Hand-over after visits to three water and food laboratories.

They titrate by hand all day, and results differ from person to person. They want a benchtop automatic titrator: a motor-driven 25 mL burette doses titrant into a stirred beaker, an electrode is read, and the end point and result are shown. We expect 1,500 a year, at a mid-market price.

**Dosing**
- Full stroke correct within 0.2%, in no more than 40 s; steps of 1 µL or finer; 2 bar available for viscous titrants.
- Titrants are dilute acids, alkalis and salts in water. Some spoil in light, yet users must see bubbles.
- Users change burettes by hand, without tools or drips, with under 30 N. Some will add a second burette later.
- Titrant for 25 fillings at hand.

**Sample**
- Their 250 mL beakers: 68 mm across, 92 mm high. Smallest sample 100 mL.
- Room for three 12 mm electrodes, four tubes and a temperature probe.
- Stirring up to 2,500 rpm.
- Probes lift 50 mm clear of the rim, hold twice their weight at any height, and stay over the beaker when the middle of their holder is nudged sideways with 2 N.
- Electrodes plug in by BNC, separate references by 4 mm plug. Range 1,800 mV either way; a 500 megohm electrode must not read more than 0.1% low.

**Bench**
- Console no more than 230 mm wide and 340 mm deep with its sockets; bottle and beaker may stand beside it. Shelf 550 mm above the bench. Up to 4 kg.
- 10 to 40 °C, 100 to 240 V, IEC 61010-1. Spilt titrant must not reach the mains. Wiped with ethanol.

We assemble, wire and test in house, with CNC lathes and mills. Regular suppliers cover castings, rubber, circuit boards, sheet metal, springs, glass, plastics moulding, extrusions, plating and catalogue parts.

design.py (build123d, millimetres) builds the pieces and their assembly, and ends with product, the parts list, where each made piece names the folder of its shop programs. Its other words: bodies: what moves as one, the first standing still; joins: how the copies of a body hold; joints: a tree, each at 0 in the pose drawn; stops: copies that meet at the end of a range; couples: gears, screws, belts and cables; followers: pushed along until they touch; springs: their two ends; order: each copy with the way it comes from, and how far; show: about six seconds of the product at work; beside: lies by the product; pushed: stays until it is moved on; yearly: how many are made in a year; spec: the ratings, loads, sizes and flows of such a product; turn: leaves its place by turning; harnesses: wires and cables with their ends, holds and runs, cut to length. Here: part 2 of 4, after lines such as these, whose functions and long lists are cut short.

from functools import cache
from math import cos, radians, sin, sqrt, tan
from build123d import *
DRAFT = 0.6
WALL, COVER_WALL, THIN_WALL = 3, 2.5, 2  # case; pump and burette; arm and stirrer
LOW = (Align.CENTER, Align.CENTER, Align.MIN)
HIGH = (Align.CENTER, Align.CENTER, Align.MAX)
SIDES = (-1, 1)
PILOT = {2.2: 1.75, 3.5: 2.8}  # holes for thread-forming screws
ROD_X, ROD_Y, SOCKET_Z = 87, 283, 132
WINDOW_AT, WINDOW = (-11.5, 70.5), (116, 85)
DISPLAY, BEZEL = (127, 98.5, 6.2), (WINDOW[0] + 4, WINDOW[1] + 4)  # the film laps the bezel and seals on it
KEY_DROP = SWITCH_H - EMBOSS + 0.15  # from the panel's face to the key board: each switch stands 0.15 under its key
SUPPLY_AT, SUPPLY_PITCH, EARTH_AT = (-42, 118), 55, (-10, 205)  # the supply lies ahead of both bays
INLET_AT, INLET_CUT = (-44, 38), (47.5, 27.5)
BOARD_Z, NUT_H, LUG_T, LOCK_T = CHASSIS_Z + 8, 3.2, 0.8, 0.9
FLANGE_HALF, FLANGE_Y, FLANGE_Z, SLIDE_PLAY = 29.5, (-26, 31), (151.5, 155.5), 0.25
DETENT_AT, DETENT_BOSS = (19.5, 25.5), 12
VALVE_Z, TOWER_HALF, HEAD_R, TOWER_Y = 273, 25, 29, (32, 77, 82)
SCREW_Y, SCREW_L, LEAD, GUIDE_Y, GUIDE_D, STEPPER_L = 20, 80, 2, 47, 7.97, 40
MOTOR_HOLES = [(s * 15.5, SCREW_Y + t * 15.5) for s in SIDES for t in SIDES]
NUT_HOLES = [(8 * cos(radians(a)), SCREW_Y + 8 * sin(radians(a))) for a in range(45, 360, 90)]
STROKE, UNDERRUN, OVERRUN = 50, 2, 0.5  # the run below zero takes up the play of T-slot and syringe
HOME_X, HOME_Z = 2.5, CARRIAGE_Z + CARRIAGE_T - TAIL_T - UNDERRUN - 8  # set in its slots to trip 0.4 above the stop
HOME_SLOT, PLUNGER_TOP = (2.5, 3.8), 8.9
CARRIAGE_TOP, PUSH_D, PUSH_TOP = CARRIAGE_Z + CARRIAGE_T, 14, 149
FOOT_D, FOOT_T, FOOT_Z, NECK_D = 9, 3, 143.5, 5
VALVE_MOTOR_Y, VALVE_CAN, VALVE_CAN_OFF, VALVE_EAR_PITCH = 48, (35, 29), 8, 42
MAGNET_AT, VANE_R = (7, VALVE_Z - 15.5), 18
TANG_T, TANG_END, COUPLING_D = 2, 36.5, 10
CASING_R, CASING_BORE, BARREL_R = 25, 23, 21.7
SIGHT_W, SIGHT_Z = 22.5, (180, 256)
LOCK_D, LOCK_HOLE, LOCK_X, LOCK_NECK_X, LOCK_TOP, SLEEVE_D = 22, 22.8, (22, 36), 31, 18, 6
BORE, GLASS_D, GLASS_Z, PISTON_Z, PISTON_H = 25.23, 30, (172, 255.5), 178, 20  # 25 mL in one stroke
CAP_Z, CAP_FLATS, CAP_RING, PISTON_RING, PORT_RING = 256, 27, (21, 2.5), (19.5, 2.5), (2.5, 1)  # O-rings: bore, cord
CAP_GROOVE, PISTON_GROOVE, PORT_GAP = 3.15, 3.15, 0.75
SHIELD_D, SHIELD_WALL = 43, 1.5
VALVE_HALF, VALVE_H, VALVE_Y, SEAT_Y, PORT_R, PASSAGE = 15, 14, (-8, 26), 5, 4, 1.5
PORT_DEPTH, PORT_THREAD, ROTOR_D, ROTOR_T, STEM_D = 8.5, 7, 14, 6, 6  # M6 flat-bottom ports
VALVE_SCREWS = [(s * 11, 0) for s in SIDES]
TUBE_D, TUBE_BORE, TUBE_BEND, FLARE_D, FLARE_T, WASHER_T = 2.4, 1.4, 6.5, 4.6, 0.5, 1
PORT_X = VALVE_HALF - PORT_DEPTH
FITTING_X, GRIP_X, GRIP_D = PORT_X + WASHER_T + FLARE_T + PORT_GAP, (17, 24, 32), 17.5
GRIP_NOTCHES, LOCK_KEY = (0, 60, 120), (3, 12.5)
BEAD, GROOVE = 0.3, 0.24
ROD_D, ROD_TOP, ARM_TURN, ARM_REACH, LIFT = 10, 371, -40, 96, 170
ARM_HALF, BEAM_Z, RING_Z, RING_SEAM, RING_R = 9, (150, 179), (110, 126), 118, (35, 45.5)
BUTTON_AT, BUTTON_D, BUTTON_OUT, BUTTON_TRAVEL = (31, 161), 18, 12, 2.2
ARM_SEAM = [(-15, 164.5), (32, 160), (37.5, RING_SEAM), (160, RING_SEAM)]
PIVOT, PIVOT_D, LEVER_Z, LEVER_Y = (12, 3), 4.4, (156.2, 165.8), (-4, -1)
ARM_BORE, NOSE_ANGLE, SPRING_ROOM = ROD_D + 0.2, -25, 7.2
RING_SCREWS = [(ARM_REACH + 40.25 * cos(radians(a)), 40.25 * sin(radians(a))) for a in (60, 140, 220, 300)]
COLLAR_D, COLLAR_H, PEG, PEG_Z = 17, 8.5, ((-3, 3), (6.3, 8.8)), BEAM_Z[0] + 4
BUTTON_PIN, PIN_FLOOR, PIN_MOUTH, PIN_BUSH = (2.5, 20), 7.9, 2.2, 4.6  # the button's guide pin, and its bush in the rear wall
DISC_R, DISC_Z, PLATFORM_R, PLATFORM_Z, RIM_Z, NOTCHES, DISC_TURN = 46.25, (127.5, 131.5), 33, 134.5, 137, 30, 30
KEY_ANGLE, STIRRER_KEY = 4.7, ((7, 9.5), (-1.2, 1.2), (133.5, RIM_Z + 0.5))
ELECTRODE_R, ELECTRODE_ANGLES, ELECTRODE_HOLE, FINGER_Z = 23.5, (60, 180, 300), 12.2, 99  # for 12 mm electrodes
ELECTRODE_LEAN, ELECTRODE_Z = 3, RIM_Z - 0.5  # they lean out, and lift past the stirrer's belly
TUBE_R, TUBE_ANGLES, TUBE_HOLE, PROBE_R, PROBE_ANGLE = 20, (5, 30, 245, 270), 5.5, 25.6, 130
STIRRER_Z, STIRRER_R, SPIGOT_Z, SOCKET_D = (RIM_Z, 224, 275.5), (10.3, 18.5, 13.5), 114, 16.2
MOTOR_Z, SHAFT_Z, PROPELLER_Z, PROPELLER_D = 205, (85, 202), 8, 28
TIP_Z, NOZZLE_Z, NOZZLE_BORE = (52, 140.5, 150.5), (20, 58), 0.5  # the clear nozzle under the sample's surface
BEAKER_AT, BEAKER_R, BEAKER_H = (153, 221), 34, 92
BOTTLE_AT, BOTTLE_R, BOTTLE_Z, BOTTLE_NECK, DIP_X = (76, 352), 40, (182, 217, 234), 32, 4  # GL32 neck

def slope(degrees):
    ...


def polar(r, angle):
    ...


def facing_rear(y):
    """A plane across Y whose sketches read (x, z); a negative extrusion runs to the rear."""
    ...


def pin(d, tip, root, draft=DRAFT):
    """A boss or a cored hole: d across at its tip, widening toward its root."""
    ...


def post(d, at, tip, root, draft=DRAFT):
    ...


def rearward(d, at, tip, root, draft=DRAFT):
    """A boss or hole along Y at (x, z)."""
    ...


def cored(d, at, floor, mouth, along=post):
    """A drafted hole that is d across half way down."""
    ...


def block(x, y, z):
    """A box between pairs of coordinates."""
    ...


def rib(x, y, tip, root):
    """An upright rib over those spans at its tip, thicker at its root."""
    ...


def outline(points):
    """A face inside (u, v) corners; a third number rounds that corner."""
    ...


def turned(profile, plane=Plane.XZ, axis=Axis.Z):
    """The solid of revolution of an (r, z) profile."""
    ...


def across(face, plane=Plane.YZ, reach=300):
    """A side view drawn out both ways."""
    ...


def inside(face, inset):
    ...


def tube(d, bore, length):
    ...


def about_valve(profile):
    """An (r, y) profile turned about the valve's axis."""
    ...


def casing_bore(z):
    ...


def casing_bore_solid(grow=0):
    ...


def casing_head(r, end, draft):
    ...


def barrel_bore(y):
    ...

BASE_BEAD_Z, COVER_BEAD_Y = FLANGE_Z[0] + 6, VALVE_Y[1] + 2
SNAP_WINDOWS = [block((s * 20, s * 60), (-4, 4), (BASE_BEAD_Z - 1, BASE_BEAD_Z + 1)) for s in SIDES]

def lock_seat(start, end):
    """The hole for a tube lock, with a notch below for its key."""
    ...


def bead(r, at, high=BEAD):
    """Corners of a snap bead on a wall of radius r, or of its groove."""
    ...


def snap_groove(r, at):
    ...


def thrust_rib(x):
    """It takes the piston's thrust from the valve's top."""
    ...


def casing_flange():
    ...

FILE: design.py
@cache
def make_burette_casing():
    rear, low = FLANGE_Y[1], FLANGE_Z[0]
    with BuildPart() as casing:
        add(post(2 * CASING_R, (0, 0), low, VALVE_Z, 0))
        add(casing_head(CASING_R, rear, -DRAFT))
        add(casing_flange())
        add(casing_bore_solid(), mode=Mode.SUBTRACT)
        add(casing_head(BARREL_R, rear + 1, 1), mode=Mode.SUBTRACT)
        add([thrust_rib(s * 8) for s in SIDES])
        with BuildSketch(facing_rear(-15)):
            with Locations((0, sum(SIGHT_Z) / 2)):
                SlotOverall(SIGHT_Z[1] - SIGHT_Z[0], SIGHT_W, rotation=90)
        extrude(amount=12, taper=-1, mode=Mode.SUBTRACT)
        add(lock_seat(-30, 30), mode=Mode.SUBTRACT)
        add([*SNAP_WINDOWS, about_valve(snap_groove(barrel_bore(COVER_BEAD_Y), COVER_BEAD_Y))], mode=Mode.SUBTRACT)
        with Locations((*DETENT_AT, low)):
            Cone(2.1, 0.2, 1.15, align=LOW, mode=Mode.SUBTRACT)
    return casing.part


BARB_Z, TOOL_THREAD, TOOL_THREAD_Z = BASE_BEAD_Z - 0.3, 20, (GLASS_Z[0] - 9, GLASS_Z[0])  # M20 x 1.5 for the removal tool


def make_syringe_base():
    """The sloped barbs let go when the tool pulls; on the pump, the dock's floor carries the base."""
    low, seat, hole, ring, hub = FLANGE_Z[0], GLASS_Z[0], TOOL_THREAD / 2, GLASS_D / 2 + 0.15, TOOL_THREAD_Z[0]
    r, top = casing_bore(BASE_BEAD_Z) - 0.05, casing_bore(seat) - 0.12
    with BuildPart() as base:
        add(turned([(r - 1.9, low), (r - 0.08, low), (r, BARB_Z), (top, seat), (ring + 1.6, seat), (ring + 1.5, seat + 5), (ring + 0.1, seat + 5), (ring, seat),
                    (hole, seat), (hole, hub), (hole + 2, hub), (hole + 2.1, seat - 2.2), (top - 2, seat - 2.2)]))
        barb = [(r - 1, BARB_Z - 0.7), (r, BARB_Z - 0.7), (r + 0.7, BARB_Z), (r - 0.1, BASE_BEAD_Z + 0.9), (r - 1, BASE_BEAD_Z + 0.9)]
        add(turned(barb) & block((-30, 30), (-3.6, 3.6), (low, seat)))
    return base.part


SHIELD_L, GLASS_L = VALVE_Z - VALVE_H - GLASS_Z[0] - 0.5, GLASS_Z[1] - GLASS_Z[0]


def make_light_shield():
    return tube(SHIELD_D, SHIELD_D - 2 * SHIELD_WALL, SHIELD_L)


BARREL_BORE = [(BORE / 2 + 0.5, 0), (BORE / 2, 1.1), (BORE / 2, GLASS_L - 1.1), (BORE / 2 + 0.5, GLASS_L)]  # a lead-in at each mouth


def make_barrel():
    return turned([*BARREL_BORE, (GLASS_D / 2, GLASS_L), (GLASS_D / 2, 0)])


def seal_groove(r, ring, z, width):
    return [(r, z - width / 2), (ring[0] / 2, z - width / 2), (ring[0] / 2, z + width / 2), (r, z + width / 2)]


PLUG_R, CAP_R, CAP_SEAL_Z = BORE / 2 - 0.075, 15.25, -4
CAP_T, CAP_PLUG = VALVE_Z - VALVE_H - CAP_Z, CAP_Z - PISTON_Z - PISTON_H - STROKE - 1
NIPPLE_TOP, NIPPLE_THREAD = CAP_T + PORT_DEPTH - PORT_GAP, CAP_T + 5.5  # its ring is squeezed 25% when the shoulder lands
CAP_PLUG_SIDE = [(PLUG_R - 0.5, -CAP_PLUG), (PLUG_R, 0.5 - CAP_PLUG), *seal_groove(PLUG_R, CAP_RING, CAP_SEAL_Z, CAP_GROOVE), (PLUG_R, 0)]
NIPPLE = [(2.35, CAP_T), (2.35, CAP_T + 1.5), (3, CAP_T + 1.5), (3, NIPPLE_THREAD - 0.6), (2.35, NIPPLE_THREAD), (2.35, NIPPLE_TOP)]
BARREL_CAP = [(0, -CAP_PLUG), *CAP_PLUG_SIDE, (CAP_R, 0), (CAP_R, CAP_T), *NIPPLE, (0, NIPPLE_TOP)]


def make_barrel_cap():
    """A 27 mm socket reaches its hexagon up the casing's bore."""
    with BuildPart() as cap:
        add(turned(BARREL_CAP))
        with BuildSketch():
            RegularPolygon(CAP_FLATS / 2, 6, major_radius=False)
        extrude(amount=20, both=True, mode=Mode.INTERSECT)
        Cylinder(PASSAGE / 2, 40, mode=Mode.SUBTRACT)
    return cap.part


LIP_R, WAIST_R, WAIST_Z = BORE / 2 + 0.03, BORE / 2 - 0.2, (4.2, PISTON_H - 1.8)
SKIRT_BORE, SKIRT_L, PISTON_THREAD = 23.5, 6, 8  # the ring is squeezed 20%, and keeps the thin skirt on the glass as PTFE shrinks in the cold
PISTON_TAP, PISTON_DRILL = SKIRT_L + PISTON_THREAD + 1.5, SKIRT_L + PISTON_THREAD + 3.2
SKIRT = [(SKIRT_BORE / 2 + 0.4, 0), (SKIRT_BORE / 2, 1), (SKIRT_BORE / 2, SKIRT_L), (0, SKIRT_L)]
PISTON_SIDE = [(WAIST_R, 0), (LIP_R, 1.8), (LIP_R, WAIST_Z[0]), *[(WAIST_R, z) for z in WAIST_Z], (LIP_R, WAIST_Z[1]), (LIP_R, PISTON_H - 1), (WAIST_R - 0.1, PISTON_H)]


def make_piston_head():
    """Only PTFE runs on the glass: a wiping lip at the crown, and a sealing lip on the skirt, which a dry O-ring presses out."""
    with BuildPart() as head:
        add(turned([*SKIRT[::-1], *PISTON_SIDE, (0, PISTON_H)]))
        add([post(d, (0, 0), 0, deep, 0) for d, deep in ((6, PISTON_TAP), (5, PISTON_DRILL))], mode=Mode.SUBTRACT)
    return head.part


CORE_R, CORE_Z, NECK_TOP = SKIRT_BORE / 2 - 0.1, PISTON_Z - FOOT_Z, PUSH_TOP + 0.5 - FOOT_Z
ROD_SHOULDER, SHANK_R = CORE_Z + SKIRT_L, 6
PISTON_FOOT = [(FOOT_D / 2 - 0.8, 0), (FOOT_D / 2, 0.8), (FOOT_D / 2, FOOT_T), (NECK_D / 2, FOOT_T), (NECK_D / 2, NECK_TOP), (SHANK_R, NECK_TOP)]
PISTON_CORE = [(SHANK_R, CORE_Z), (CORE_R, CORE_Z), *seal_groove(CORE_R, PISTON_RING, CORE_Z + SKIRT_L / 2, PISTON_GROOVE), (CORE_R, ROD_SHOULDER - 0.4), (CORE_R - 0.4, ROD_SHOULDER)]
PISTON_STUD = [(r, ROD_SHOULDER + z) for r, z in ((2.3, 0), (2.3, 2), (3, 2), (3, PISTON_THREAD - 0.7), (2.3, PISTON_THREAD), (0, PISTON_THREAD))]


def make_piston_rod():
    return turned([(0, 0), *PISTON_FOOT, *PISTON_CORE, *PISTON_STUD])


PORT_WAYS = [(-1, 0, 0), (1, 0, 0), (0, 0, -1)]  # inlet, outlet, syringe
VALVE_THREAD, PASSAGE_END = 8.5, PORT_R - 1.2


def make_valve_body():
    front, rear = VALVE_Y
    with BuildPart() as body:
        add(block((-VALVE_HALF, VALVE_HALF), VALVE_Y, (-VALVE_H, VALVE_H)))
        add(rearward(ROTOR_D + 0.1, (0, 0), SEAT_Y, rear, 0), mode=Mode.SUBTRACT)
        for way in map(Vector, PORT_WAYS):
            face = VALVE_H if way.Z else VALVE_HALF
            for d, to in ((6, face - PORT_THREAD), (5, face - PORT_DEPTH), (PASSAGE, PASSAGE_END)):
                add(pin(d, way * to, way * face, 0), mode=Mode.SUBTRACT)
            add(rearward(PASSAGE, (way.X * PORT_R, way.Z * PORT_R), 0, SEAT_Y, 0), mode=Mode.SUBTRACT)
        add([rearward(d, at, rear - deep, rear, 0) for at in VALVE_SCREWS for d, deep in ((3, VALVE_THREAD), (2.5, VALVE_THREAD + 1.5))], mode=Mode.SUBTRACT)
    return body.part


CHANNEL_DEEP, KEY_DEEP, KEY_SLOT, KEY_OFF = 1.2, 2, TANG_T + 0.05, 1
ROTOR = [(0, 0), (6.25, 0), (ROTOR_D / 2, 0.75), (ROTOR_D / 2, ROTOR_T), (0, ROTOR_T)]


def make_valve_rotor():
    """Along z from the sealing face; its channel joins the syringe port to one side port."""
    with BuildPart() as rotor:
        add(turned(ROTOR))
        with BuildSketch():
            SlotArc(Edge.make_circle(PORT_R, start_angle=0, end_angle=90), PASSAGE)
        extrude(amount=CHANNEL_DEEP, mode=Mode.SUBTRACT)
        with Locations((KEY_OFF, 0, ROTOR_T)):
            Box(KEY_SLOT, 20, KEY_DEEP, align=HIGH, mode=Mode.SUBTRACT)
    return rotor.part


STEM_Y, STEM_HEAD, KEY_L = SEAT_Y + ROTOR_T, 2, KEY_DEEP - 0.3
STEM_L, TANG_L, STOP_Y = TANG_END - STEM_Y, TANG_END - FLANGE_Y[1], VALVE_Y[1] + 2.7
STOP_FLAT_L = TANG_END - STOP_Y + 0.5
VALVE_STEM = [(0, -KEY_L), (ROTOR_D / 2 - 0.2, -KEY_L), (ROTOR_D / 2 - 0.2, STEM_HEAD), (STEM_D / 2, STEM_HEAD), (STEM_D / 2, STEM_L - 0.5), (STEM_D / 2 - 0.5, STEM_L), (0, STEM_L)]


def make_valve_stem():
    with BuildPart() as stem:
        add(turned(VALVE_STEM))
        for s, flat in zip(SIDES, (TANG_L, STOP_FLAT_L)):
            add(block((KEY_OFF + s * TANG_T / 2, s * 10), (-10, 10), (-KEY_L, 0)), mode=Mode.SUBTRACT)
            add(block((s * TANG_T / 2, s * 10), (-10, 10), (STEM_L - flat, STEM_L)), mode=Mode.SUBTRACT)
    return stem.part


THRUST_D, THRUST_H, THRUST_RING = 12, 4.5, 1.4  # thrust ball bearing F6-12
SPRING_Y = STEM_Y + STEM_HEAD + THRUST_H
VALVE_SPRING = {"wire": 1.6, "outer": 12, "active_coils": 2.5, "free_length": 12.4, "fitted_length": VALVE_Y[1] - SPRING_Y}  # 80 N: 7 bar on the rotor's face
BRAKE_SPRING = {"wire": 0.8, "outer": 8, "active_coils": 3, "free_length": 11, "fitted_length": SPRING_ROOM}  # 12 N


def make_spring(spring):
    return tube(spring["outer"], spring["outer"] - 2 * spring["wire"], spring["fitted_length"])


def make_valve_cover():
    """Along z from the valve's rear face; it snaps into the casing."""
    high, r = FLANGE_Y[1] - VALVE_Y[1] - 0.2, barrel_bore(COVER_BEAD_Y) - BEAD + GROOVE
    magnet = MAGNET_AT[0], VALVE_Z - MAGNET_AT[1]
    with BuildPart() as cover:
        add(turned([(STEM_D / 2 + 0.1, 0), (r, 0), *bead(r, COVER_BEAD_Y - VALVE_Y[1]), (r, high), (r - 2, high), (r - 2, 2.2), (STEM_D / 2 + 2, 2.2), (STEM_D / 2 + 2, high), (STEM_D / 2 + 0.1, high)]))
        for s in SIDES:  # the pocket that holds a magnet tells the burette's size; the valve body keeps it in
            add(post(8.6, (s * magnet[0], magnet[1]), high, 1))
            add(post(6.15, (s * magnet[0], magnet[1]), 3.15, 0, 0), mode=Mode.SUBTRACT)
        stop = TANG_T / 2 + 0.15, STEM_D / 2 + 0.3
        add(block(stop, stop, (STOP_Y - VALVE_Y[1], high)))
        add([post(3.4, at, 0, high, 0) for at in VALVE_SCREWS], mode=Mode.SUBTRACT)
    return cover.part


WASHER_D = 4.8


def make_port_washer():
    return tube(WASHER_D, PASSAGE, WASHER_T)


FITTING_L, FITTING_HEAD, FITTING_HEAD_D, FITTING_BORE = GRIP_X[1] - FITTING_X, GRIP_X[0] - FITTING_X, 8, 2.5
FITTING = [(0, 0), (2.35, 0), (2.35, 1.5), (3, 2.15), (3, FITTING_HEAD - 1.5), (2.35, FITTING_HEAD - 1.5), (2.35, FITTING_HEAD), (FITTING_HEAD_D / 2, FITTING_HEAD), (FITTING_HEAD_D / 2, FITTING_L - 0.5), (FITTING_HEAD_D / 2 - 0.5, FITTING_L), (0, FITTING_L)]


def make_fitting():
    with BuildPart() as fitting:
        add(turned(FITTING))
        Cylinder(FITTING_BORE / 2, FITTING_L, align=LOW, mode=Mode.SUBTRACT)
    return fitting.part


def lock_bore(x):
    return GRIP_D / 2 - (x - LOCK_X[0]) * slope(DRAFT)


def make_fitting_grip():
    """Along z, outward from the valve's middle; it is tightened on the straight tube, which is then laid in the uppermost notch."""
    hub, web, end = GRIP_X
    with BuildPart() as grip:
        add(turned([(0, hub), (5.9, hub), (6, LOCK_X[0]), (lock_bore(LOCK_X[0]) + 0.045, LOCK_X[0]), (lock_bore(end) + 0.045, end), (6.9, end), (6.8, web), (0, web)]))
        add(cored(FITTING_HEAD_D - 0.04, (0, 0), web, hub), mode=Mode.SUBTRACT)
        add([Rot(0, 0, a) * rib((-TUBE_D / 2 - 0.2, TUBE_D / 2 + 0.2), (-10, 10), web, end) for a in GRIP_NOTCHES], mode=Mode.SUBTRACT)
    return grip.part


def lock_neck_bore():
    return pin(SLEEVE_D, (0, 6, LOCK_NECK_X), (0, 60, LOCK_NECK_X), 0)


@cache
def make_tube_lock():
    """Along z like the grip, with the sleeve's neck toward +y."""
    mouth, end, r = *LOCK_X, LOCK_D / 2 - 0.5
    with BuildPart() as lock:
        add(turned([(0, mouth), (r, mouth), (r - 0.15, end - 1.5), (r - 2, end - 0.2, 3), (0, end + 0.3)]))
        add([post(1.4, polar(r - 0.25, a), end - 1.6, mouth) for a in range(0, 360, 15) if abs(a - 90) > 20])
        add(block((-LOCK_KEY[0] / 2, LOCK_KEY[0] / 2), (1 - r, -LOCK_KEY[1]), (mouth, CASING_R - 0.4)))  # the casing takes the hose's twist
        add(pin(8.4, (0, LOCK_TOP, LOCK_NECK_X), (0, 7, LOCK_NECK_X)))
        add(turned([(0, mouth), (lock_bore(mouth), mouth), (lock_bore(end - 2), end - 2), (0, end - 1.7)]), mode=Mode.SUBTRACT)
        add(lock_neck_bore(), mode=Mode.SUBTRACT)
        add(block((-1.4, 1.4), (0, 30), (mouth, LOCK_NECK_X)), mode=Mode.SUBTRACT)  # passes over the laid tube
    return lock.part


TUBE_X = PORT_X + WASHER_T


def bent_tube(start):
    with BuildPart() as elbow:
        with BuildLine(Plane.YZ):
            FilletPolyline((0, start), (0, LOCK_NECK_X), (LOCK_TOP, LOCK_NECK_X), radius=TUBE_BEND)
        with BuildSketch(Plane.XY.offset(start)):
            Circle(TUBE_D / 2)
            Circle(TUBE_BORE / 2, mode=Mode.SUBTRACT)
        sweep()
    return elbow.part


def make_tube_end():
    """The flared end of a tube, as far as its sleeve."""
    with BuildPart() as end:
        add(bent_tube(TUBE_X))
        with Locations((0, 0, TUBE_X)):
            add(tube(FLARE_D, TUBE_BORE, FLARE_T))
    return end.part


# ---------------------------------------------------------------- rod and arm

ROD_L, ROD_FOOT = ROD_TOP - SOCKET_Z, 11
SUPPORT_ROD = [(0, -ROD_FOOT), (3.2, -ROD_FOOT), (4, 0.8 - ROD_FOOT), (4, -2), (3.15, -2), (3.15, 0), (ROD_D / 2, 0), (ROD_D / 2, ROD_L - 17, 60), (1.6, ROD_L, 1.7), (0, ROD_L)]  # M8 foot


def make_support_rod():
    return turned(SUPPORT_ROD)


COLLAR_SCREW_Z, COLLAR_BOSS, COLLAR_NUT_Y = 3.5, 12, 9


def collar_holes():
    """The rod's bore, and the pocket for the thumb screw's nut."""
    return [post(ROD_D + 0.2, (0, 0), COLLAR_H, 0), rib((-2.8, 2.8), (COLLAR_NUT_Y - 2.55, COLLAR_NUT_Y + 0.05), COLLAR_SCREW_Z + 3.25, 0)]


def collar_screw_hole(end):
    return rearward(3.2, (0, COLLAR_SCREW_Z), 4, end, 0)


def make_stop_collar():
    """The arm comes down on the peg behind the rod, which also keeps it from swinging."""
    (_, half), top = PEG[0], PEG_Z - SOCKET_Z
    with BuildPart() as collar:
        add([post(COLLAR_D, (0, 0), COLLAR_H, 0), rib((-5, 5), (4, COLLAR_BOSS), COLLAR_H, 0)])
        point = [(-half - 2, 0), (half + 2, 0), (half + 2, top - 4.5), (half - 1, top), (1 - half, top), (-half - 2, top - 4.5)]
        add(rib(*PEG, top, COLLAR_H - 1) & across(outline(point), Plane.XZ))
        add([*collar_holes(), collar_screw_hole(COLLAR_BOSS + 1)], mode=Mode.SUBTRACT)
    return collar.part


def peg_socket():
    (left, right), (near, _) = PEG
    return Rot(0, 0, -ARM_TURN) * rib((left - 0.15, right + 0.15), (near - 0.3, ARM_HALF + 3), PEG_Z, BEAM_Z[0] - 1)


def arm_half(z, side):
    return ARM_HALF - side * (z - BEAM_Z[0]) * slope(DRAFT)


@cache
def arm_body(inset, side):
    """The cranked arm and its ring, drafted for the upper (1) or the lower (-1) half."""
    (under, top), (sole, shelf), (bore, r) = BEAM_Z, RING_Z, RING_R
    crank = outline([(-20, under), (24.5, under, 5), (29.5, sole, 19), (62, sole), (62, shelf), (46, shelf, 4), (43, top, 19), (-20, top)])
    lean = 8 * slope(1)
    with BuildPart() as body:
        for z in (sole - 5, top + 5):
            with BuildSketch(Plane((40, 0, z))):
                SlotCenterToCenter(80, 2 * (arm_half(z, side) - inset))
        loft(ruled=True)
        add(across(inside(crank, inset), Plane.XZ), mode=Mode.INTERSECT)
        if not inset:
            flanks = [f for f in body.faces() if abs(f.normal_at().Y) > 0.9 or f.center().X < -2]
            fillet([e for f in flanks for e in f.edges() if sum(e in g.edges() for g in flanks) == 1 and e.center().X < 61], 3)
        add(block((56, 70), (-20, 20), (100, 140)), mode=Mode.SUBTRACT)
        ring = [(bore + lean, sole), (r - lean, sole, 3), (r, RING_SEAM), (r - lean, shelf), (bore + lean, shelf), (bore, RING_SEAM)]
        add(turned_ring(inside(outline(ring), inset)))
    return body.part


def turned_ring(section):
    with BuildPart() as ring:
        with BuildSketch(Plane.XZ):
            add(section)
        revolve(axis=Axis.Z)
    return ring.part.moved(Location((ARM_REACH, 0, 0)))


@cache
def under_arm_seam(rise=0):
    rear, knee, heel, toe = [(x, z + rise) for x, z in ARM_SEAM]
    return across(outline([(-60, rear[1]), rear, (*knee, 11), (*heel, 12), toe, (200, toe[1]), (200, 60), (-60, 60)]), Plane.XZ)


def button_hole(end=-15):
    return rearward(BUTTON_D + 0.4, BUTTON_AT, -6, end, 0)


@cache
def make_arm_top():
    ceiling = BEAM_Z[1] - 1
    with BuildPart() as arm:
        add(arm_body(0, 1))
        add(arm_body(THIN_WALL, 1), mode=Mode.SUBTRACT)
        add(under_arm_seam(), mode=Mode.SUBTRACT)
        add(post(15, (0, 0), LEVER_Z[1] + 1, ceiling) & arm_body(1, 1))
        add(post(PIVOT_D, PIVOT, LEVER_Z[0] - 0.2, ceiling))
        add(rib((PIVOT[0] - 0.6, PIVOT[0] + 0.6), (-7.3, 7.3), LEVER_Z[1] + 0.2, ceiling) & arm_body(1, 1))
        add(rearward(PIN_BUSH, BUTTON_AT, PIN_FLOOR, PIN_MOUTH, 0), mode=Mode.SUBTRACT)  # its floor ends the button's stroke
        add([post(7, at, RING_SEAM, RING_Z[1] - 1) for at in RING_SCREWS])
        add([cored(PILOT[2.2], at, RING_SEAM + 6.8, RING_SEAM) for at in RING_SCREWS], mode=Mode.SUBTRACT)
        add(cored(PILOT[2.2], PIVOT, LEVER_Z[0] + 8, LEVER_Z[0] - 1), mode=Mode.SUBTRACT)
        add(post(ARM_BORE, (0, 0), BEAM_Z[1], LEVER_Z[1]), mode=Mode.SUBTRACT)
        add(button_hole(), mode=Mode.SUBTRACT)
        with BuildSketch(Plane((ARM_REACH, 0, RING_Z[1]))):  # the disc's key runs in this slot
            SlotArc(Edge.make_circle(sum(RING_R) / 2, start_angle=-DISC_TURN - KEY_ANGLE, end_angle=DISC_TURN + KEY_ANGLE), 3.6)
        extrude(amount=-THIN_WALL, mode=Mode.SUBTRACT)
    return arm.part


ARM_SCREWS = [(*PIVOT, LEVER_Z[0] - 2.2), *[(*at, RING_SEAM - 3.2) for at in RING_SCREWS]]


def arm_wells(grow):
    return [post(4.6 + 2 * grow, (x, y), z + grow, z - 6) for x, y, z in ARM_SCREWS]


@cache
def make_arm_bottom():
    with BuildPart() as arm:
        add(arm_body(0, -1))
        add(arm_body(THIN_WALL, -1), mode=Mode.SUBTRACT)
        add(under_arm_seam(), mode=Mode.INTERSECT)
        add(post(15, (0, 0), LEVER_Z[0] - 0.2, BEAM_Z[0] + 1) & arm_body(1, -1))
        add(post(8.8, PIVOT, LEVER_Z[0] - 0.2, BEAM_Z[0] + 1) & arm_body(1, -1))
        add([post(7.6, at, RING_SEAM, RING_Z[0] + 1.5) for at in RING_SCREWS])
        add(arm_wells(0), mode=Mode.SUBTRACT)
        add([post(2.5, (x, y), z + 4, z - 1, 0) for x, y, z in ARM_SCREWS], mode=Mode.SUBTRACT)
        add([post(ARM_BORE, (0, 0), BEAM_Z[0], LEVER_Z[0]), peg_socket()], mode=Mode.SUBTRACT)
        add(button_hole(), mode=Mode.SUBTRACT)
    return arm.part


SPRING_SEAT, REAR_WALL = LEVER_Y[1] + SPRING_ROOM, arm_half(BUTTON_AT[1] + 2, 1) - THIN_WALL


def make_pin_bush():
    """Along z toward the arm's rear wall; it guides the button's pin, and seats and centres the spring."""
    bore, spigot = BUTTON_PIN[0] / 2 + 0.1, PIN_BUSH / 2 - 0.05
    return turned([(bore, PIN_MOUTH), (2.7, PIN_MOUTH), (2.8, SPRING_SEAT), (4.2, SPRING_SEAT), (4.2, REAR_WALL), (spigot, REAR_WALL), (spigot, PIN_FLOOR - 0.1), (bore, PIN_FLOOR - 0.1)])


def lever_slot(end):
    """The button's pin passes through it."""
    with BuildPart() as slot:
        with BuildSketch(facing_rear(LEVER_Y[1] + 1)):
            with Locations((BUTTON_AT[0] - 0.5, 0)):
                SlotOverall(BUTTON_PIN[0] + 1.6, BUTTON_PIN[0] + 0.5)
        extrude(amount=LEVER_Y[1] + 1 - end)
    return slot.part


def make_brake_lever():
    """A bell crank about PIVOT: the spring at the button presses its nose on the rod 2.4 times as hard."""
    (px, py), (near, far), x = PIVOT, LEVER_Y, BUTTON_AT[0]
    high = LEVER_Z[1] - LEVER_Z[0]
    heel, toe = [tuple((Rot(0, 0, NOSE_ANGLE) * Pos(ROD_D / 2 - 0.04, s * 2)).position)[:2] for s in SIDES]
    with BuildPart() as lever:
        with BuildSketch():
            add(outline([(*heel, 1), (6, -5, 1), (px + 1, -2.5), (px + 5, 0.5), (x - 4, near, 4), (x + 4.5, near, 1), (x + 4.5, far, 1), (x - 3.5, far, 2), (px + 3, 4.8), (px - 2.5, 4), (px - 4.5, 0.8), (*toe, 1)]))
            with Locations(PIVOT):
                Circle(3.7)
        extrude(amount=high / 2)
        draft(lever.faces().filter_by(Plane.XY, reverse=True), Plane.XY, DRAFT)
        mirror(about=Plane.XY)
        add(lever_slot(near - 1), mode=Mode.SUBTRACT)
        add(post(PIVOT_D + 0.35, PIVOT, -high, high, 0), mode=Mode.SUBTRACT)
    return lever.part


BUTTON_LUG, LUG_ROOM = 1.2, 1.3  # the lever takes up play and wear before the flange lands
BUTTON_MOUTH = LEVER_Y[0] + arm_half(BUTTON_AT[1], 1) - THIN_WALL - LUG_ROOM - BUTTON_LUG


PIN_SEAT = BUTTON_PIN[1] - PIN_FLOOR + BUTTON_TRAVEL + LEVER_Y[0]
FLANGE_WAY = 230, 60  # the middle and the width of the button's flange, in degrees

def make_button():
    """Along z, outward from the lever; seven ribs cross its face."""
    r, face, bore = BUTTON_D / 2, LEVER_Y[0] + ARM_HALF + BUTTON_OUT, BUTTON_PIN[0] / 2 + 0.02
    with BuildPart() as button:
        add(turned([(0, PIN_SEAT), (bore, PIN_SEAT), (bore + 0.09, 0), (2.9, 0), (3.05, face - 2.4), (r - 1.7, face - 2.4), (r - 1.5, BUTTON_MOUTH), (r, BUTTON_MOUTH), (r - 0.15, face, 1), (0, face)]))
        with BuildSketch(Plane.XY.offset(BUTTON_MOUTH)):  # the arm's lower half shuts this flange in
            SlotArc(Edge.make_circle(r + 0.3, start_angle=FLANGE_WAY[0] - FLANGE_WAY[1] / 2, end_angle=FLANGE_WAY[0] + FLANGE_WAY[1] / 2), 2.6)
        extrude(amount=BUTTON_LUG)
        with Locations((0, 0, face)), GridLocations(0, 2.2, 1, 8):
            Cylinder(0.6, 20, rotation=(0, 90, 0), mode=Mode.SUBTRACT)
    return button.part


# ---------------------------------------------------------------- disc, stirrer and ware

ELECTRODES = [polar(ELECTRODE_R, a) for a in ELECTRODE_ANGLES]
ELECTRODE_SEATS = [Pos(*at, ELECTRODE_Z) * Rot(0, 0, a) * Rot(0, ELECTRODE_LEAN, 0) * Rot(0, 0, -a) for at, a in zip(ELECTRODES, ELECTRODE_ANGLES)]
GUIDE_OFF = (ELECTRODE_Z - FINGER_Z - 3) * slope(ELECTRODE_LEAN)  # between the rings at a guide's two ends
GUIDES = [Rot(0, 0, a) * Pos(ELECTRODE_R - (ELECTRODE_Z - FINGER_Z) / 2 * slope(ELECTRODE_LEAN), 0) for a in ELECTRODE_ANGLES]
LOBES = [polar(TUBE_R, a + 29) for a in ELECTRODE_ANGLES[1:]]
TUBE_HOLES = [polar(TUBE_R, a) for a in TUBE_ANGLES]
PROBE_AT, TIP_AT = polar(PROBE_R, PROBE_ANGLE), TUBE_HOLES[-1]
GUIDE_Z = 122


def disc_holes(top):
    """All that is cored from above."""
    electrodes = [guide * post(ELECTRODE_HOLE, (GUIDE_OFF / 2, 0), FINGER_Z + 3, top, 0.5) for guide in GUIDES]
    return [*electrodes, *[post(TUBE_HOLE, at, GUIDE_Z, top, 0.5) for at in (*TUBE_HOLES, PROBE_AT)], post(SOCKET_D, (0, 0), SPIGOT_Z, top, 0.5)]


@cache
def make_guide_disc():
    (under, rim), hub, floor = DISC_Z, RING_R[0] - 0.15, PLATFORM_Z - COVER_WALL
    with BuildPart() as disc:
        add(turned([(0, floor), (hub - 3.5, floor), (hub - 2.1, under + 1), (hub - 1.9, RING_Z[0] + 2), (hub - 0.15, RING_Z[0] + 2), (hub, RING_Z[1]), (hub + 2, RING_Z[1]), (hub + 2, under), (DISC_R, under), (DISC_R - 0.1, rim, 0.6), (PLATFORM_R + 3, rim + 0.5), (PLATFORM_R, PLATFORM_Z), (0, PLATFORM_Z)]))
        add([post(1.4, polar(DISC_R, k * 360 / NOTCHES), under, rim + 1) for k in range(NOTCHES)], mode=Mode.SUBTRACT)
        with BuildSketch(Plane((*polar(sum(RING_R) / 2, ARM_TURN), RING_Z[1] - 2.5))):
            SlotCenterToCenter(7, 3, rotation=ARM_TURN + 90)
        extrude(amount=5, taper=-DRAFT)
        with BuildSketch(Plane.XY.offset(PLATFORM_Z)):  # raised rims
            with Locations(*ELECTRODES):
                Circle(8.6)
            with Locations(*LOBES):
                Circle(5.2)
            with Locations(PROBE_AT):
                Circle(5)
            for a, b in (TUBE_ANGLES[:2], TUBE_ANGLES[2:]):
                SlotArc(Edge.make_circle(TUBE_R, start_angle=a, end_angle=b), 9.6)
            Circle(10.3)
        extrude(amount=RIM_Z - PLATFORM_Z)
        with BuildSketch(*[Plane(guide).offset(FINGER_Z) for guide in GUIDES]):
            SlotCenterToCenter(GUIDE_OFF, ELECTRODE_HOLE + 3)
        extrude(amount=floor + 1 - FINGER_Z, taper=-DRAFT)
        add([post(TUBE_HOLE + 3.6, at, GUIDE_Z, floor + 1) for at in (*TUBE_HOLES, PROBE_AT)])
        add(post(SOCKET_D + 3.4, (0, 0), SPIGOT_Z, floor + 1))
        add([*disc_holes(RIM_Z + 1), *[seat * post(17.6, (0, 0), 0, 3, 4) for seat in ELECTRODE_SEATS]], mode=Mode.SUBTRACT)
        add([guide * post(ELECTRODE_HOLE, (-GUIDE_OFF / 2, 0), ELECTRODE_Z - 3, FINGER_Z, 0.5) for guide in GUIDES], mode=Mode.SUBTRACT)  # cored from below, further in
        add([post(6.4, at, floor - 0.1, RIM_Z + 1) for at in LOBES], mode=Mode.SUBTRACT)
        add(rib(*[(low - 0.25, high + 0.25) for low, high in STIRRER_KEY[:2]], STIRRER_KEY[2][0] - 0.4, RIM_Z + 1), mode=Mode.SUBTRACT)
        for guide in GUIDES:  # four fingers steady each electrode
            with Locations(guide.position + (0, 0, FINGER_Z)), PolarLocations(0, 2, 45, 180):
                add(across(outline([(-1.6, -1), (1.6, -1), (0.8, 10), (-0.8, 10)]), reach=9.5), mode=Mode.SUBTRACT)
    return disc.part


BEARING_Z = SPIGOT_Z + 2


@cache
def stirrer_body(inset):
    (foot, belly, top), (r0, r1, r2), spigot = STIRRER_Z, STIRRER_R, SOCKET_D / 2 - 0.1
    with BuildPart() as body:
        add(turned([(0, SPIGOT_Z + inset - 0.3), (spigot - inset, SPIGOT_Z + inset), (spigot + 0.18 - inset, foot + inset), (r0 - inset, foot + inset), (r1 + 0.6 - inset, belly, 120), (r2 - inset, top - inset - 0.35, 7 - inset), (0, top - inset + 0.12)]))
        for s in SIDES:  # finger flutes
            flute = [(0, -40), (7 + inset, -40), (7 + inset, 88 + inset, 30), (0, 101 + 2 * inset)]
            with Locations(Location((0, s * (r0 + 5.2), foot), (-s * 5, 0, 0))):
                add(turned(flute), mode=Mode.SUBTRACT)
    return body.part


def motor_section(z, play):
    with BuildSketch(Plane.XY.offset(z)) as section:
        Circle(12.1 + play)
        Rectangle(30, 18.3 + 2 * play, mode=Mode.INTERSECT)
    return section.sketch


def stirrer_openings():
    """For the shaft and for the cable's boot."""
    return [post(5, (0, 0), SPIGOT_Z - 1, BEARING_Z, 0), post(7, (0, 0), STIRRER_Z[2] - 3, STIRRER_Z[2] + 1, 0)]


@cache
def stirrer_housing():
    def shelf(z, bore, way):
        return turned([(bore / 2, z), (20, z - way * 0.4), (20, z + way * 1.9), (bore / 2, z + way * 1.3)]) & stirrer_body(1)

    with BuildPart() as housing:
        add([stirrer_body(0), block(*STIRRER_KEY)])  # the key takes the motor's torque
        add(stirrer_body(THIN_WALL), mode=Mode.SUBTRACT)
        add([shelf(MOTOR_Z - 0.22, 8.2, -1), shelf(MOTOR_Z + 16, 8, 1), shelf(MOTOR_Z + 31, 20, 1)])  # the motor's cradle
        add([shelf(BEARING_Z + 2, 8, 1), shelf(BEARING_Z + 5.5, 8, 1), shelf(BEARING_Z + 8.1, 5, 1)])
        add(motor_section(MOTOR_Z, 0.05))
        extrude(amount=30.9, dir=(0, 0, 1), mode=Mode.SUBTRACT)
        add(stirrer_openings(), mode=Mode.SUBTRACT)
    return housing.part


@cache
def make_stirrer_half(side):
    # The ridge that melts in the ultrasonic weld is left off the seam
    with BuildPart() as half:
        add(stirrer_housing())
        add(block((-30, 30), (0, side * 30), (100, 300)), mode=Mode.INTERSECT)
        if side < 0:  # badge recess
            add(block((-6, 6), (-30, 0), (241, 253)) - stirrer_body(0.6), mode=Mode.SUBTRACT)
    return half.part


CABLE_D, BOOT_BORE = 4, 3.7  # the boot grips the cable


def make_cable_boot():
    r = BOOT_BORE / 2
    return turned([(r, -4), (4.6, -4), (4.6, -THIN_WALL), (3.5, -THIN_WALL), (3.5, 0), (4.2, 0), (3.3, 13), (r, 13)])


DRIVE_L = SHAFT_Z[1] - SHAFT_Z[0]
DRIVE_D, DRIVE_BORE, DRIVE_HOLE = 3.97, 2.35, 8
DRIVE_LEAD = (DRIVE_D / 2 - 0.4, 0), (DRIVE_D / 2, 0.8)
# The propeller pushes on over an O-ring, until the slot in its shaft lands on a cross pin
GRIP_RING_Z, GRIP_GROOVE, DRIVE_PIN, DRIVE_PIN_Z, V_RING_Z = 5, 1.3, (1.5, 8), 107, 111


def make_drive_shaft():
    r = DRIVE_D / 2
    with BuildPart() as shaft:
        add(turned([(0, 0), *DRIVE_LEAD, *seal_groove(r, PORT_RING, GRIP_RING_Z, GRIP_GROOVE), (r, DRIVE_L), (0, DRIVE_L)]))
        add(post(DRIVE_BORE, (0, 0), DRIVE_L - DRIVE_HOLE, DRIVE_L, 0), mode=Mode.SUBTRACT)
        add(rearward(DRIVE_PIN[0], (0, DRIVE_PIN_Z - SHAFT_Z[0]), -r, r, 0), mode=Mode.SUBTRACT)
    return shaft.part


SHAFT_TOP, SHAFT_FOOT = DRIVE_PIN_Z + 2, PROPELLER_Z + 3
STIRRER_SHAFT, DRIVE_SLOT, SHAFT_MOUTH = (8, 4.1, SHAFT_TOP - SHAFT_FOOT), (DRIVE_PIN[0] + 0.3, 2.8), 5.2


def make_stirrer_shaft():
    d, bore, top = STIRRER_SHAFT
    with BuildPart() as shaft:
        add(turned([(bore / 2, 0), (d / 2, 0), (d / 2, top), (SHAFT_MOUTH / 2, top), (bore / 2, top - (SHAFT_MOUTH - bore) / 2)]))
        with Locations((0, 0, top)):
            Box(DRIVE_SLOT[0], 2 * d, DRIVE_SLOT[1], align=HIGH, mode=Mode.SUBTRACT)
    return shaft.part


BLADE_ANGLES = range(0, 360, 120)
BLADES = [Rot(0, 0, a) * Rot(25, 0, 0) for a in BLADE_ANGLES]


def make_propeller():
    with BuildPart() as propeller:
        add(turned([(1.7, -3), (3.9, -3), (4, 3), (2.08, 3), (2.08, 10), (1.7, 11), (0, 11), (0, 1), (1.6, 1)]))
        for blade in BLADES:
            with BuildSketch(Plane(blade)):
                add(outline([(2.5, -2), (PROPELLER_D / 2, -4.5, 3.2), (PROPELLER_D / 2, 4.5, 3.2), (2.5, 2)]))
            extrude(amount=0.7, dir=(0, 0, 1), both=True)
    return propeller.part


def make_tip_holder():
    _, floor, top = TIP_Z
    r, bore = TUBE_HOLE / 2 - 0.05, TUBE_D / 2 - 0.045
    return turned([(bore + 0.16, GUIDE_Z), (r - 0.02, GUIDE_Z), (r + 0.15, RIM_Z), (4.1, RIM_Z), (3.9, top), (SLEEVE_D / 2 + 0.05, top), (SLEEVE_D / 2 - 0.08, floor), (bore, floor), (bore, floor - 3)])


TIP_L, DIP_L = TIP_Z[2] - TIP_Z[0], BOTTLE_Z[2] + COVER_WALL - 10


def make_tip():
    return tube(TUBE_D, TUBE_BORE, TIP_L)


NOZZLE_SEAT = TIP_Z[0] - NOZZLE_Z[0]


def make_tip_nozzle():
    """Pressed on the tube; its fine mouth lies under the sample's surface and keeps titrant from sinking out."""
    r, grip, seat, top = NOZZLE_BORE / 2, TUBE_D / 2 - 0.04, NOZZLE_SEAT, NOZZLE_Z[1] - NOZZLE_Z[0]
    return turned([(r, 0), (r + 0.35, 0), (1, seat - 9), (1.75, seat - 1), (1.8, top), (grip + 0.1, top), (grip, top - 1), (grip, seat), (TUBE_BORE / 2, seat)])


def make_dip_tube():
    return tube(TUBE_D, TUBE_BORE, DIP_L)


BEAKER_WALL = 1.6


def beaker_profile(inset):
    r = BEAKER_R - inset
    return [(0, inset), (r, inset, 8 - inset), (r, BEAKER_H - 8, 14 + inset), (r + 2.8, BEAKER_H)]


def make_beaker():
    return turned(beaker_profile(0) + beaker_profile(BEAKER_WALL)[::-1])


BOTTLE_WALL = 1.6


def bottle_body(inset, top):
    (shoulder, neck, _), r, n = BOTTLE_Z, BOTTLE_R - inset, BOTTLE_NECK / 2 - inset
    return turned([(0, inset), (r, inset, 8 - inset), (r, shoulder + 17 - inset / 2, 42 - inset), (n, neck + 2 - inset / 2, 3 + inset), (n, top), (0, top)])


def make_bottle():
    # The blown wall follows the round GL32 thread, and is drawn plain at its crest
    with BuildPart() as bottle:
        add(bottle_body(0, BOTTLE_Z[2]))
        add(bottle_body(BOTTLE_WALL, BOTTLE_Z[2] + 1), mode=Mode.SUBTRACT)
    return bottle.part


CAP_SKIRT, CAP_WALL = 14, 3.4


def make_bottle_cap():
    r = BOTTLE_NECK / 2
    with BuildPart() as cap:
        add(turned([(0, 0), (r, 0), (r, -CAP_SKIRT), (r + CAP_WALL, -CAP_SKIRT), (r + CAP_WALL - 0.2, COVER_WALL, 1.5), (0, COVER_WALL)]))
        add(post(5.5, (DIP_X, 0), -5, 1))
        add(post(TUBE_D - 0.09, (DIP_X, 0), -5, COVER_WALL, 0), mode=Mode.SUBTRACT)
        add(post(1.2, (-8, 0), 0, COVER_WALL, 0), mode=Mode.SUBTRACT)  # vent
    return cap.part


# ---------------------------------------------------------------- bought parts

def make_screw(d, length, head, high, socket=0):
    """With a hexagon socket, or else a pan head."""
    with BuildPart() as screw:
        add(turned([(0, -length), (0.38 * d, -length), (d / 2, 0.12 * d - length), (d / 2, 0), (head / 2, 0), (head / 2, high, high * (0.1 if socket else 0.5)), (0, high)]))
        with BuildSketch(Plane.XY.offset(high)):
            if socket:
                RegularPolygon(socket / 2, 6, major_radius=False)
            else:
                Rectangle(0.8 * d, 0.2 * d)
                Rectangle(0.2 * d, 0.8 * d)
        extrude(amount=-0.55 * high, mode=Mode.SUBTRACT)
    return screw.part


def make_nut(d=4, flats=7, high=NUT_H):
    with BuildPart() as nut:
        with BuildSketch():
            RegularPolygon(flats / 2, 6, major_radius=False)
            Circle(d / 2, mode=Mode.SUBTRACT)
        extrude(amount=high)
    return nut.part


def make_insert(d, length):
    return turned([(d / 2, -length), (d / 2 + 0.5, -length), (d / 2 + 0.5, 0), (d / 2, 0)])


def make_o_ring(bore, cord):
    return Torus((bore + cord) / 2, cord / 2)


def make_v_ring():
    """It turns with the shaft, and its lip runs under the stirrer's housing."""
    r = DRIVE_D / 2 - 0.03
    return turned([(r, 0), (3.2, 0), (4, 1.5), (3, 1.9), (4.8, 2.6), (4.6, 3), (r, 2.1)])


def make_panel_socket(d, flats, nose, core=0):
    """The panel's face lies on z = 0; nose is the outside, bore and length of what stands out, core the insulator in it."""
    outer, bore, length = nose
    floor = [(core / 2, 1), (core / 2, length), (0, length)] if core else [(0, 1)]
    return turned([(0, -14), (0.9, -14), (0.9, -9), (d / 2, -9), (d / 2, 0), (flats / 2, 0), (flats / 2, 2), (outer / 2, 2), (outer / 2, length), (bore / 2, length), (bore / 2, 1), *floor])


def make_thumb_screw():
    with BuildPart() as screw:
        add(turned([(0, -10), (1.2, -10), (1.5, -9.7), (1.5, 0), (3, 0), (3, 5), (6, 5), (6, 7.5), (0, 7.5)]))
        with Locations((0, 0, 5)), PolarLocations(6, 34):
            Box(0.6, 0.6, 2.5, align=LOW, rotation=(0, 0, 45), mode=Mode.SUBTRACT)
    return screw.part


SCREEN = WINDOW[0] - 2.5, WINDOW[1] - 2.5, 1


def make_display():
    """From its back; the bezel rises into the shell's window."""
    with BuildPart() as display:
        Box(*DISPLAY, align=LOW)
        Box(*BEZEL, KEY_DROP, align=LOW)
        Box(19.9, 4.5, 6, align=HIGH)  # 8-way socket
        with Locations((0, 0, KEY_DROP)):
            Box(*SCREEN, align=HIGH, mode=Mode.SUBTRACT)
    return display.part


def make_screen():
    with BuildPart() as screen:
        with Locations((0, 0, KEY_DROP)):
            Box(*SCREEN, align=HIGH)
    return screen.part


TERMINALS = [-18.7 + 7.62 * k for k in range(5)]  # L, N, earth, minus, plus


def make_supply():
    with BuildPart() as supply:
        add([block((-39, 25), (-25.5, 25.5), (0, 28)), block((-39, 39), (-25.5, 25.5), (0, 1.5)), block((25, 37), (-23.3, 16.4), (0, 15))])
        add([block((25, 37), (y - 4.55, y - 3.05), (0, 23)) for y in (*TERMINALS, TERMINALS[-1] + 7.62)])
        add([post(5.3, (32, y), 15, 17.5, 0) for y in TERMINALS])
        with Locations((-7, 0, 28)), GridLocations(8, 8, 6, 4):
            Cylinder(2.5, 2, mode=Mode.SUBTRACT)
        add([post(3, (s * SUPPLY_PITCH / 2, 0), 0, 3, 0) for s in SIDES], mode=Mode.SUBTRACT)
    return supply.part


INLET_TABS = {"E": (0, -11.5), "L": (-4, 17.5), "N": (4, 17.5)}
# The inlet's switch, about the rocker's pivot: in each pole a sprung plunger tips a see-saw blade over centre
ROCKER_AT, ROCKER_TILT, ROCKER_HEEL, POLES_Y = (0, 14, 2), 9, (8.2, 3), (-3.5, 3.5)
TRUNNION_D, TRUNNION_Y = 1.2, 7.5
PLUNGER_D, PLUNGER_L, PLUNGER_BOSS, PLUNGER_BORE_Z = 2.5, 7, 4, (0.5, -10)
FULCRUM_Z, CONTACT_TILT, CONTACT_ARM = -12.5, 15, 7.5
CONTACT_L, CONTACT_W, CONTACT_T, CONTACT_WAIST, CONTACT_EAR = 17, 3, 0.6, 2, (2.7, 4.3)
NOSE_REACH = (-FULCRUM_Z * cos(radians(CONTACT_TILT)) - CONTACT_T - PLUNGER_D / 2) / cos(radians(ROCKER_TILT + CONTACT_TILT))
PLUNGER_Z = PLUNGER_L - PLUNGER_D / 2 - NOSE_REACH
ROCKER_SPRING = {"wire": 0.3, "outer": 2.4, "active_coils": 9, "free_length": 8, "fitted_length": PLUNGER_BORE_Z[0] - PLUNGER_Z}
ROCKER_OFF = Location(ROCKER_AT, (0, -ROCKER_TILT, 0))


def pole_chamber():
    """From the fulcrum's edge: the fixed contact lies on one side, a rest on the other, and two lugs locate the blade."""
    # Fulcrum and fixed contact are metal, and are drawn with the housing
    (x0, z0), (x1, z1) = (polar(r, -CONTACT_TILT) for r in (CONTACT_ARM, CONTACT_L / 2 + 0.7))
    half, floor = PLUNGER_BOSS / 2 + 0.3, -4
    side = [(1.2, floor), (x0, floor), (x0, z0), (x1, z1), (x1, -FULCRUM_Z)]
    with BuildPart() as chamber:
        add(across(outline([(0, 0), *side, *[(-x, z) for x, z in side[::-1]]]), Plane.XZ, half))
        add([block((-0.3, 0.3), (s * (CONTACT_WAIST / 2 + 0.1), s * half), (floor, 1)) for s in SIDES], mode=Mode.SUBTRACT)
    return chamber.part


def rocker_well():
    """The rocker's heels stop on its floor, which parts the two poles."""
    heel, drop = ROCKER_HEEL
    floor = -heel * sin(radians(ROCKER_TILT)) - drop * cos(radians(ROCKER_TILT))
    chamber = pole_chamber()
    with BuildPart() as well:
        add(block((-9.6, 9.6), (-6.5, 6.5), (floor, 1)))
        add(rearward(TRUNNION_D + 0.1, (0, 0), -TRUNNION_Y - 0.2, TRUNNION_Y + 0.2, 0))
        with Locations(*[(0, y, FULCRUM_Z) for y in POLES_Y]):
            add(chamber)
    return well.part.moved(Location(ROCKER_AT))


def make_inlet():
    """C14 inlet, fuse drawer and switch; the panel's face lies on z = 0."""
    with BuildPart() as inlet:
        with BuildSketch():
            RectangleRounded(31, 51.5, 2)
        extrude(amount=3)
        with BuildSketch():
            RectangleRounded(INLET_CUT[1] - 0.4, INLET_CUT[0] - 0.4, 2.3)
        extrude(amount=-24)
        with BuildSketch(Plane((0, -13.5, 3))):
            Polygon((-12.3, -8.3), (12.3, -8.3), (12.3, 3.3), (7.3, 8.3), (-7.3, 8.3), (-12.3, 3.3), align=None)
        extrude(amount=-16.5, mode=Mode.SUBTRACT)
        with Locations((-7, -15.5, -14), (7, -15.5, -14), (0, -11.5, -14)):
            Box(2, 4, 15.5, align=LOW)
        with Locations(*[(*at, -24) for at in INLET_TABS.values()]):
            Box(0.8, 4.8, 8, align=HIGH)
        add(rocker_well(), mode=Mode.SUBTRACT)
        add(block((-12, 12), (-3.7, 4.3), (1.5, 3)) - block((-11.5, 11.5), (-3.2, 3.8), (1.5, 3)), mode=Mode.SUBTRACT)
        add([across(outline([(s * 13.25, -1.6), (s * 14.3, -1.6), (s * 13.25, -8.5)]), Plane.XZ, 4) for s in SIDES])  # snaps
    return inlet.part


def make_rocker():
    heel, drop = ROCKER_HEEL
    with BuildPart() as rocker:
        add(across(outline([(-8.8, 3.2), (0, 1.8), (8.8, 3.2), (heel, -drop), (-heel, -drop)]), Plane.XZ, 6.3))
        add(rearward(TRUNNION_D, (0, 0), -TRUNNION_Y, TRUNNION_Y, 0))
        add([post(PLUNGER_BOSS, (0, y), PLUNGER_BORE_Z[1], -drop, 0) for y in POLES_Y])
        add([post(PLUNGER_D + 0.1, (0, y), *PLUNGER_BORE_Z, 0) for y in POLES_Y], mode=Mode.SUBTRACT)
    return rocker.part.moved(ROCKER_OFF)


def make_rocker_plunger():
    r = PLUNGER_D / 2
    with BuildPart() as plunger:
        Cylinder(r, PLUNGER_L - r, align=HIGH)
        with Locations((0, 0, r - PLUNGER_L)):
            Sphere(r)
    return plunger.part


def make_contact_blade():
    """From its fulcrum; the rocker pushes it over by an ear if the contact sticks."""
    x, high = CONTACT_EAR
    with BuildPart() as blade:
        Box(CONTACT_L, CONTACT_W, CONTACT_T, align=LOW)
        add([block((-0.5, 0.5), (s * CONTACT_WAIST / 2, s * CONTACT_W), (0, CONTACT_T)) for s in SIDES], mode=Mode.SUBTRACT)
        add([block((s * x, s * (x + CONTACT_T)), (-0.6, 0.6), (0, high)) for s in SIDES])
    return blade.part


def make_stepper():
    """NEMA 17; its socket faces +y."""
    with BuildPart() as motor:
        Box(42.3, 42.3, STEPPER_L, align=HIGH)
        chamfer(motor.edges().filter_by(Axis.Z), 4.5)
        Cylinder(11, 2, align=LOW)
        add(post(8.2, (0, 0), -7, 2, 0), mode=Mode.SUBTRACT)
        add([post(3, (x, y - SCREW_Y), -4.5, 0, 0) for x, y in MOTOR_HOLES], mode=Mode.SUBTRACT)
        add(block((-8, 8), (15.15, 22), (2.9 - STEPPER_L, 7.9 - STEPPER_L)), mode=Mode.SUBTRACT)
    return motor.part


def make_lead_screw():
    return turned([(0, -6.8), (4, -6.8), (4, SCREW_L - 0.8), (3.2, SCREW_L), (0, SCREW_L)])


NUT_FLANGE = 3.5


def make_lead_nut():
    with BuildPart() as nut:
        add(turned([(4, -10), (5.1, -10), (5.1, 0), (11, 0), (11, NUT_FLANGE), (5.1, NUT_FLANGE), (5.1, 5), (4, 5)]))
        add([post(3.5, (x, y - SCREW_Y), 0, NUT_FLANGE, 0) for x, y in NUT_HOLES], mode=Mode.SUBTRACT)
    return nut.part


def make_valve_motor():
    (d, high), off = VALVE_CAN, VALVE_CAN_OFF
    with BuildPart() as motor:
        with Locations((0, -off, 0)):
            Cylinder(d / 2, high, align=HIGH)
        with BuildSketch(Plane((0, -off, 0))):
            SlotOverall(VALVE_EAR_PITCH + 7, 7)
            with GridLocations(VALVE_EAR_PITCH, 0, 2, 1):
                Circle(2.1, mode=Mode.SUBTRACT)
        extrude(amount=-0.8)
        Cylinder(4.5, 1.5, align=LOW)
        add(block((-7.3, 7.3), (-off - d / 2 - 3, -off), (1 - high, -12)))  # wire cover
        Cylinder(2.55, 12, mode=Mode.SUBTRACT)
    return motor.part


def make_valve_motor_shaft():
    with BuildPart() as shaft:
        add(post(5, (0, 0), -5.5, 10, 0))
        add([block((-3, 3), (s * 1.5, s * 3), (4, 10)) for s in SIDES], mode=Mode.SUBTRACT)
    return shaft.part


def make_home_switch():
    with BuildPart() as switch:
        add(block((-9.9, 9.9), (-2.9, 7.3), (0, 6.4)))
        add([block((x - 0.25, x + 0.25), (-9.3, -2.9), (1.6, 4.8)) for x in (-8, 0.8, 8)])
        add([post(2.35, (s * 4.75, 0), 0, 6.4, 0) for s in SIDES], mode=Mode.SUBTRACT)
        add(rearward(2.1, (HOME_X, 3.2), 5, 7.3, 0), mode=Mode.SUBTRACT)
    return switch.part


def make_home_plunger():
    return rearward(2, (HOME_X, 3.2), 6.1, PLUNGER_TOP, 0)


def make_detent():
    return turned([(0, -15), (2.5, -15), (3, -14.5), (3, -0.5), (2.5, 0), (1.7, 0), (1.7, -0.2), (1.8, -0.2), (1.8, -8.6), (0, -8.6)])


def make_detent_ball():
    with BuildPart() as ball:
        with Locations((0, 0, -0.75)):
            Sphere(1.75)
    return ball.part
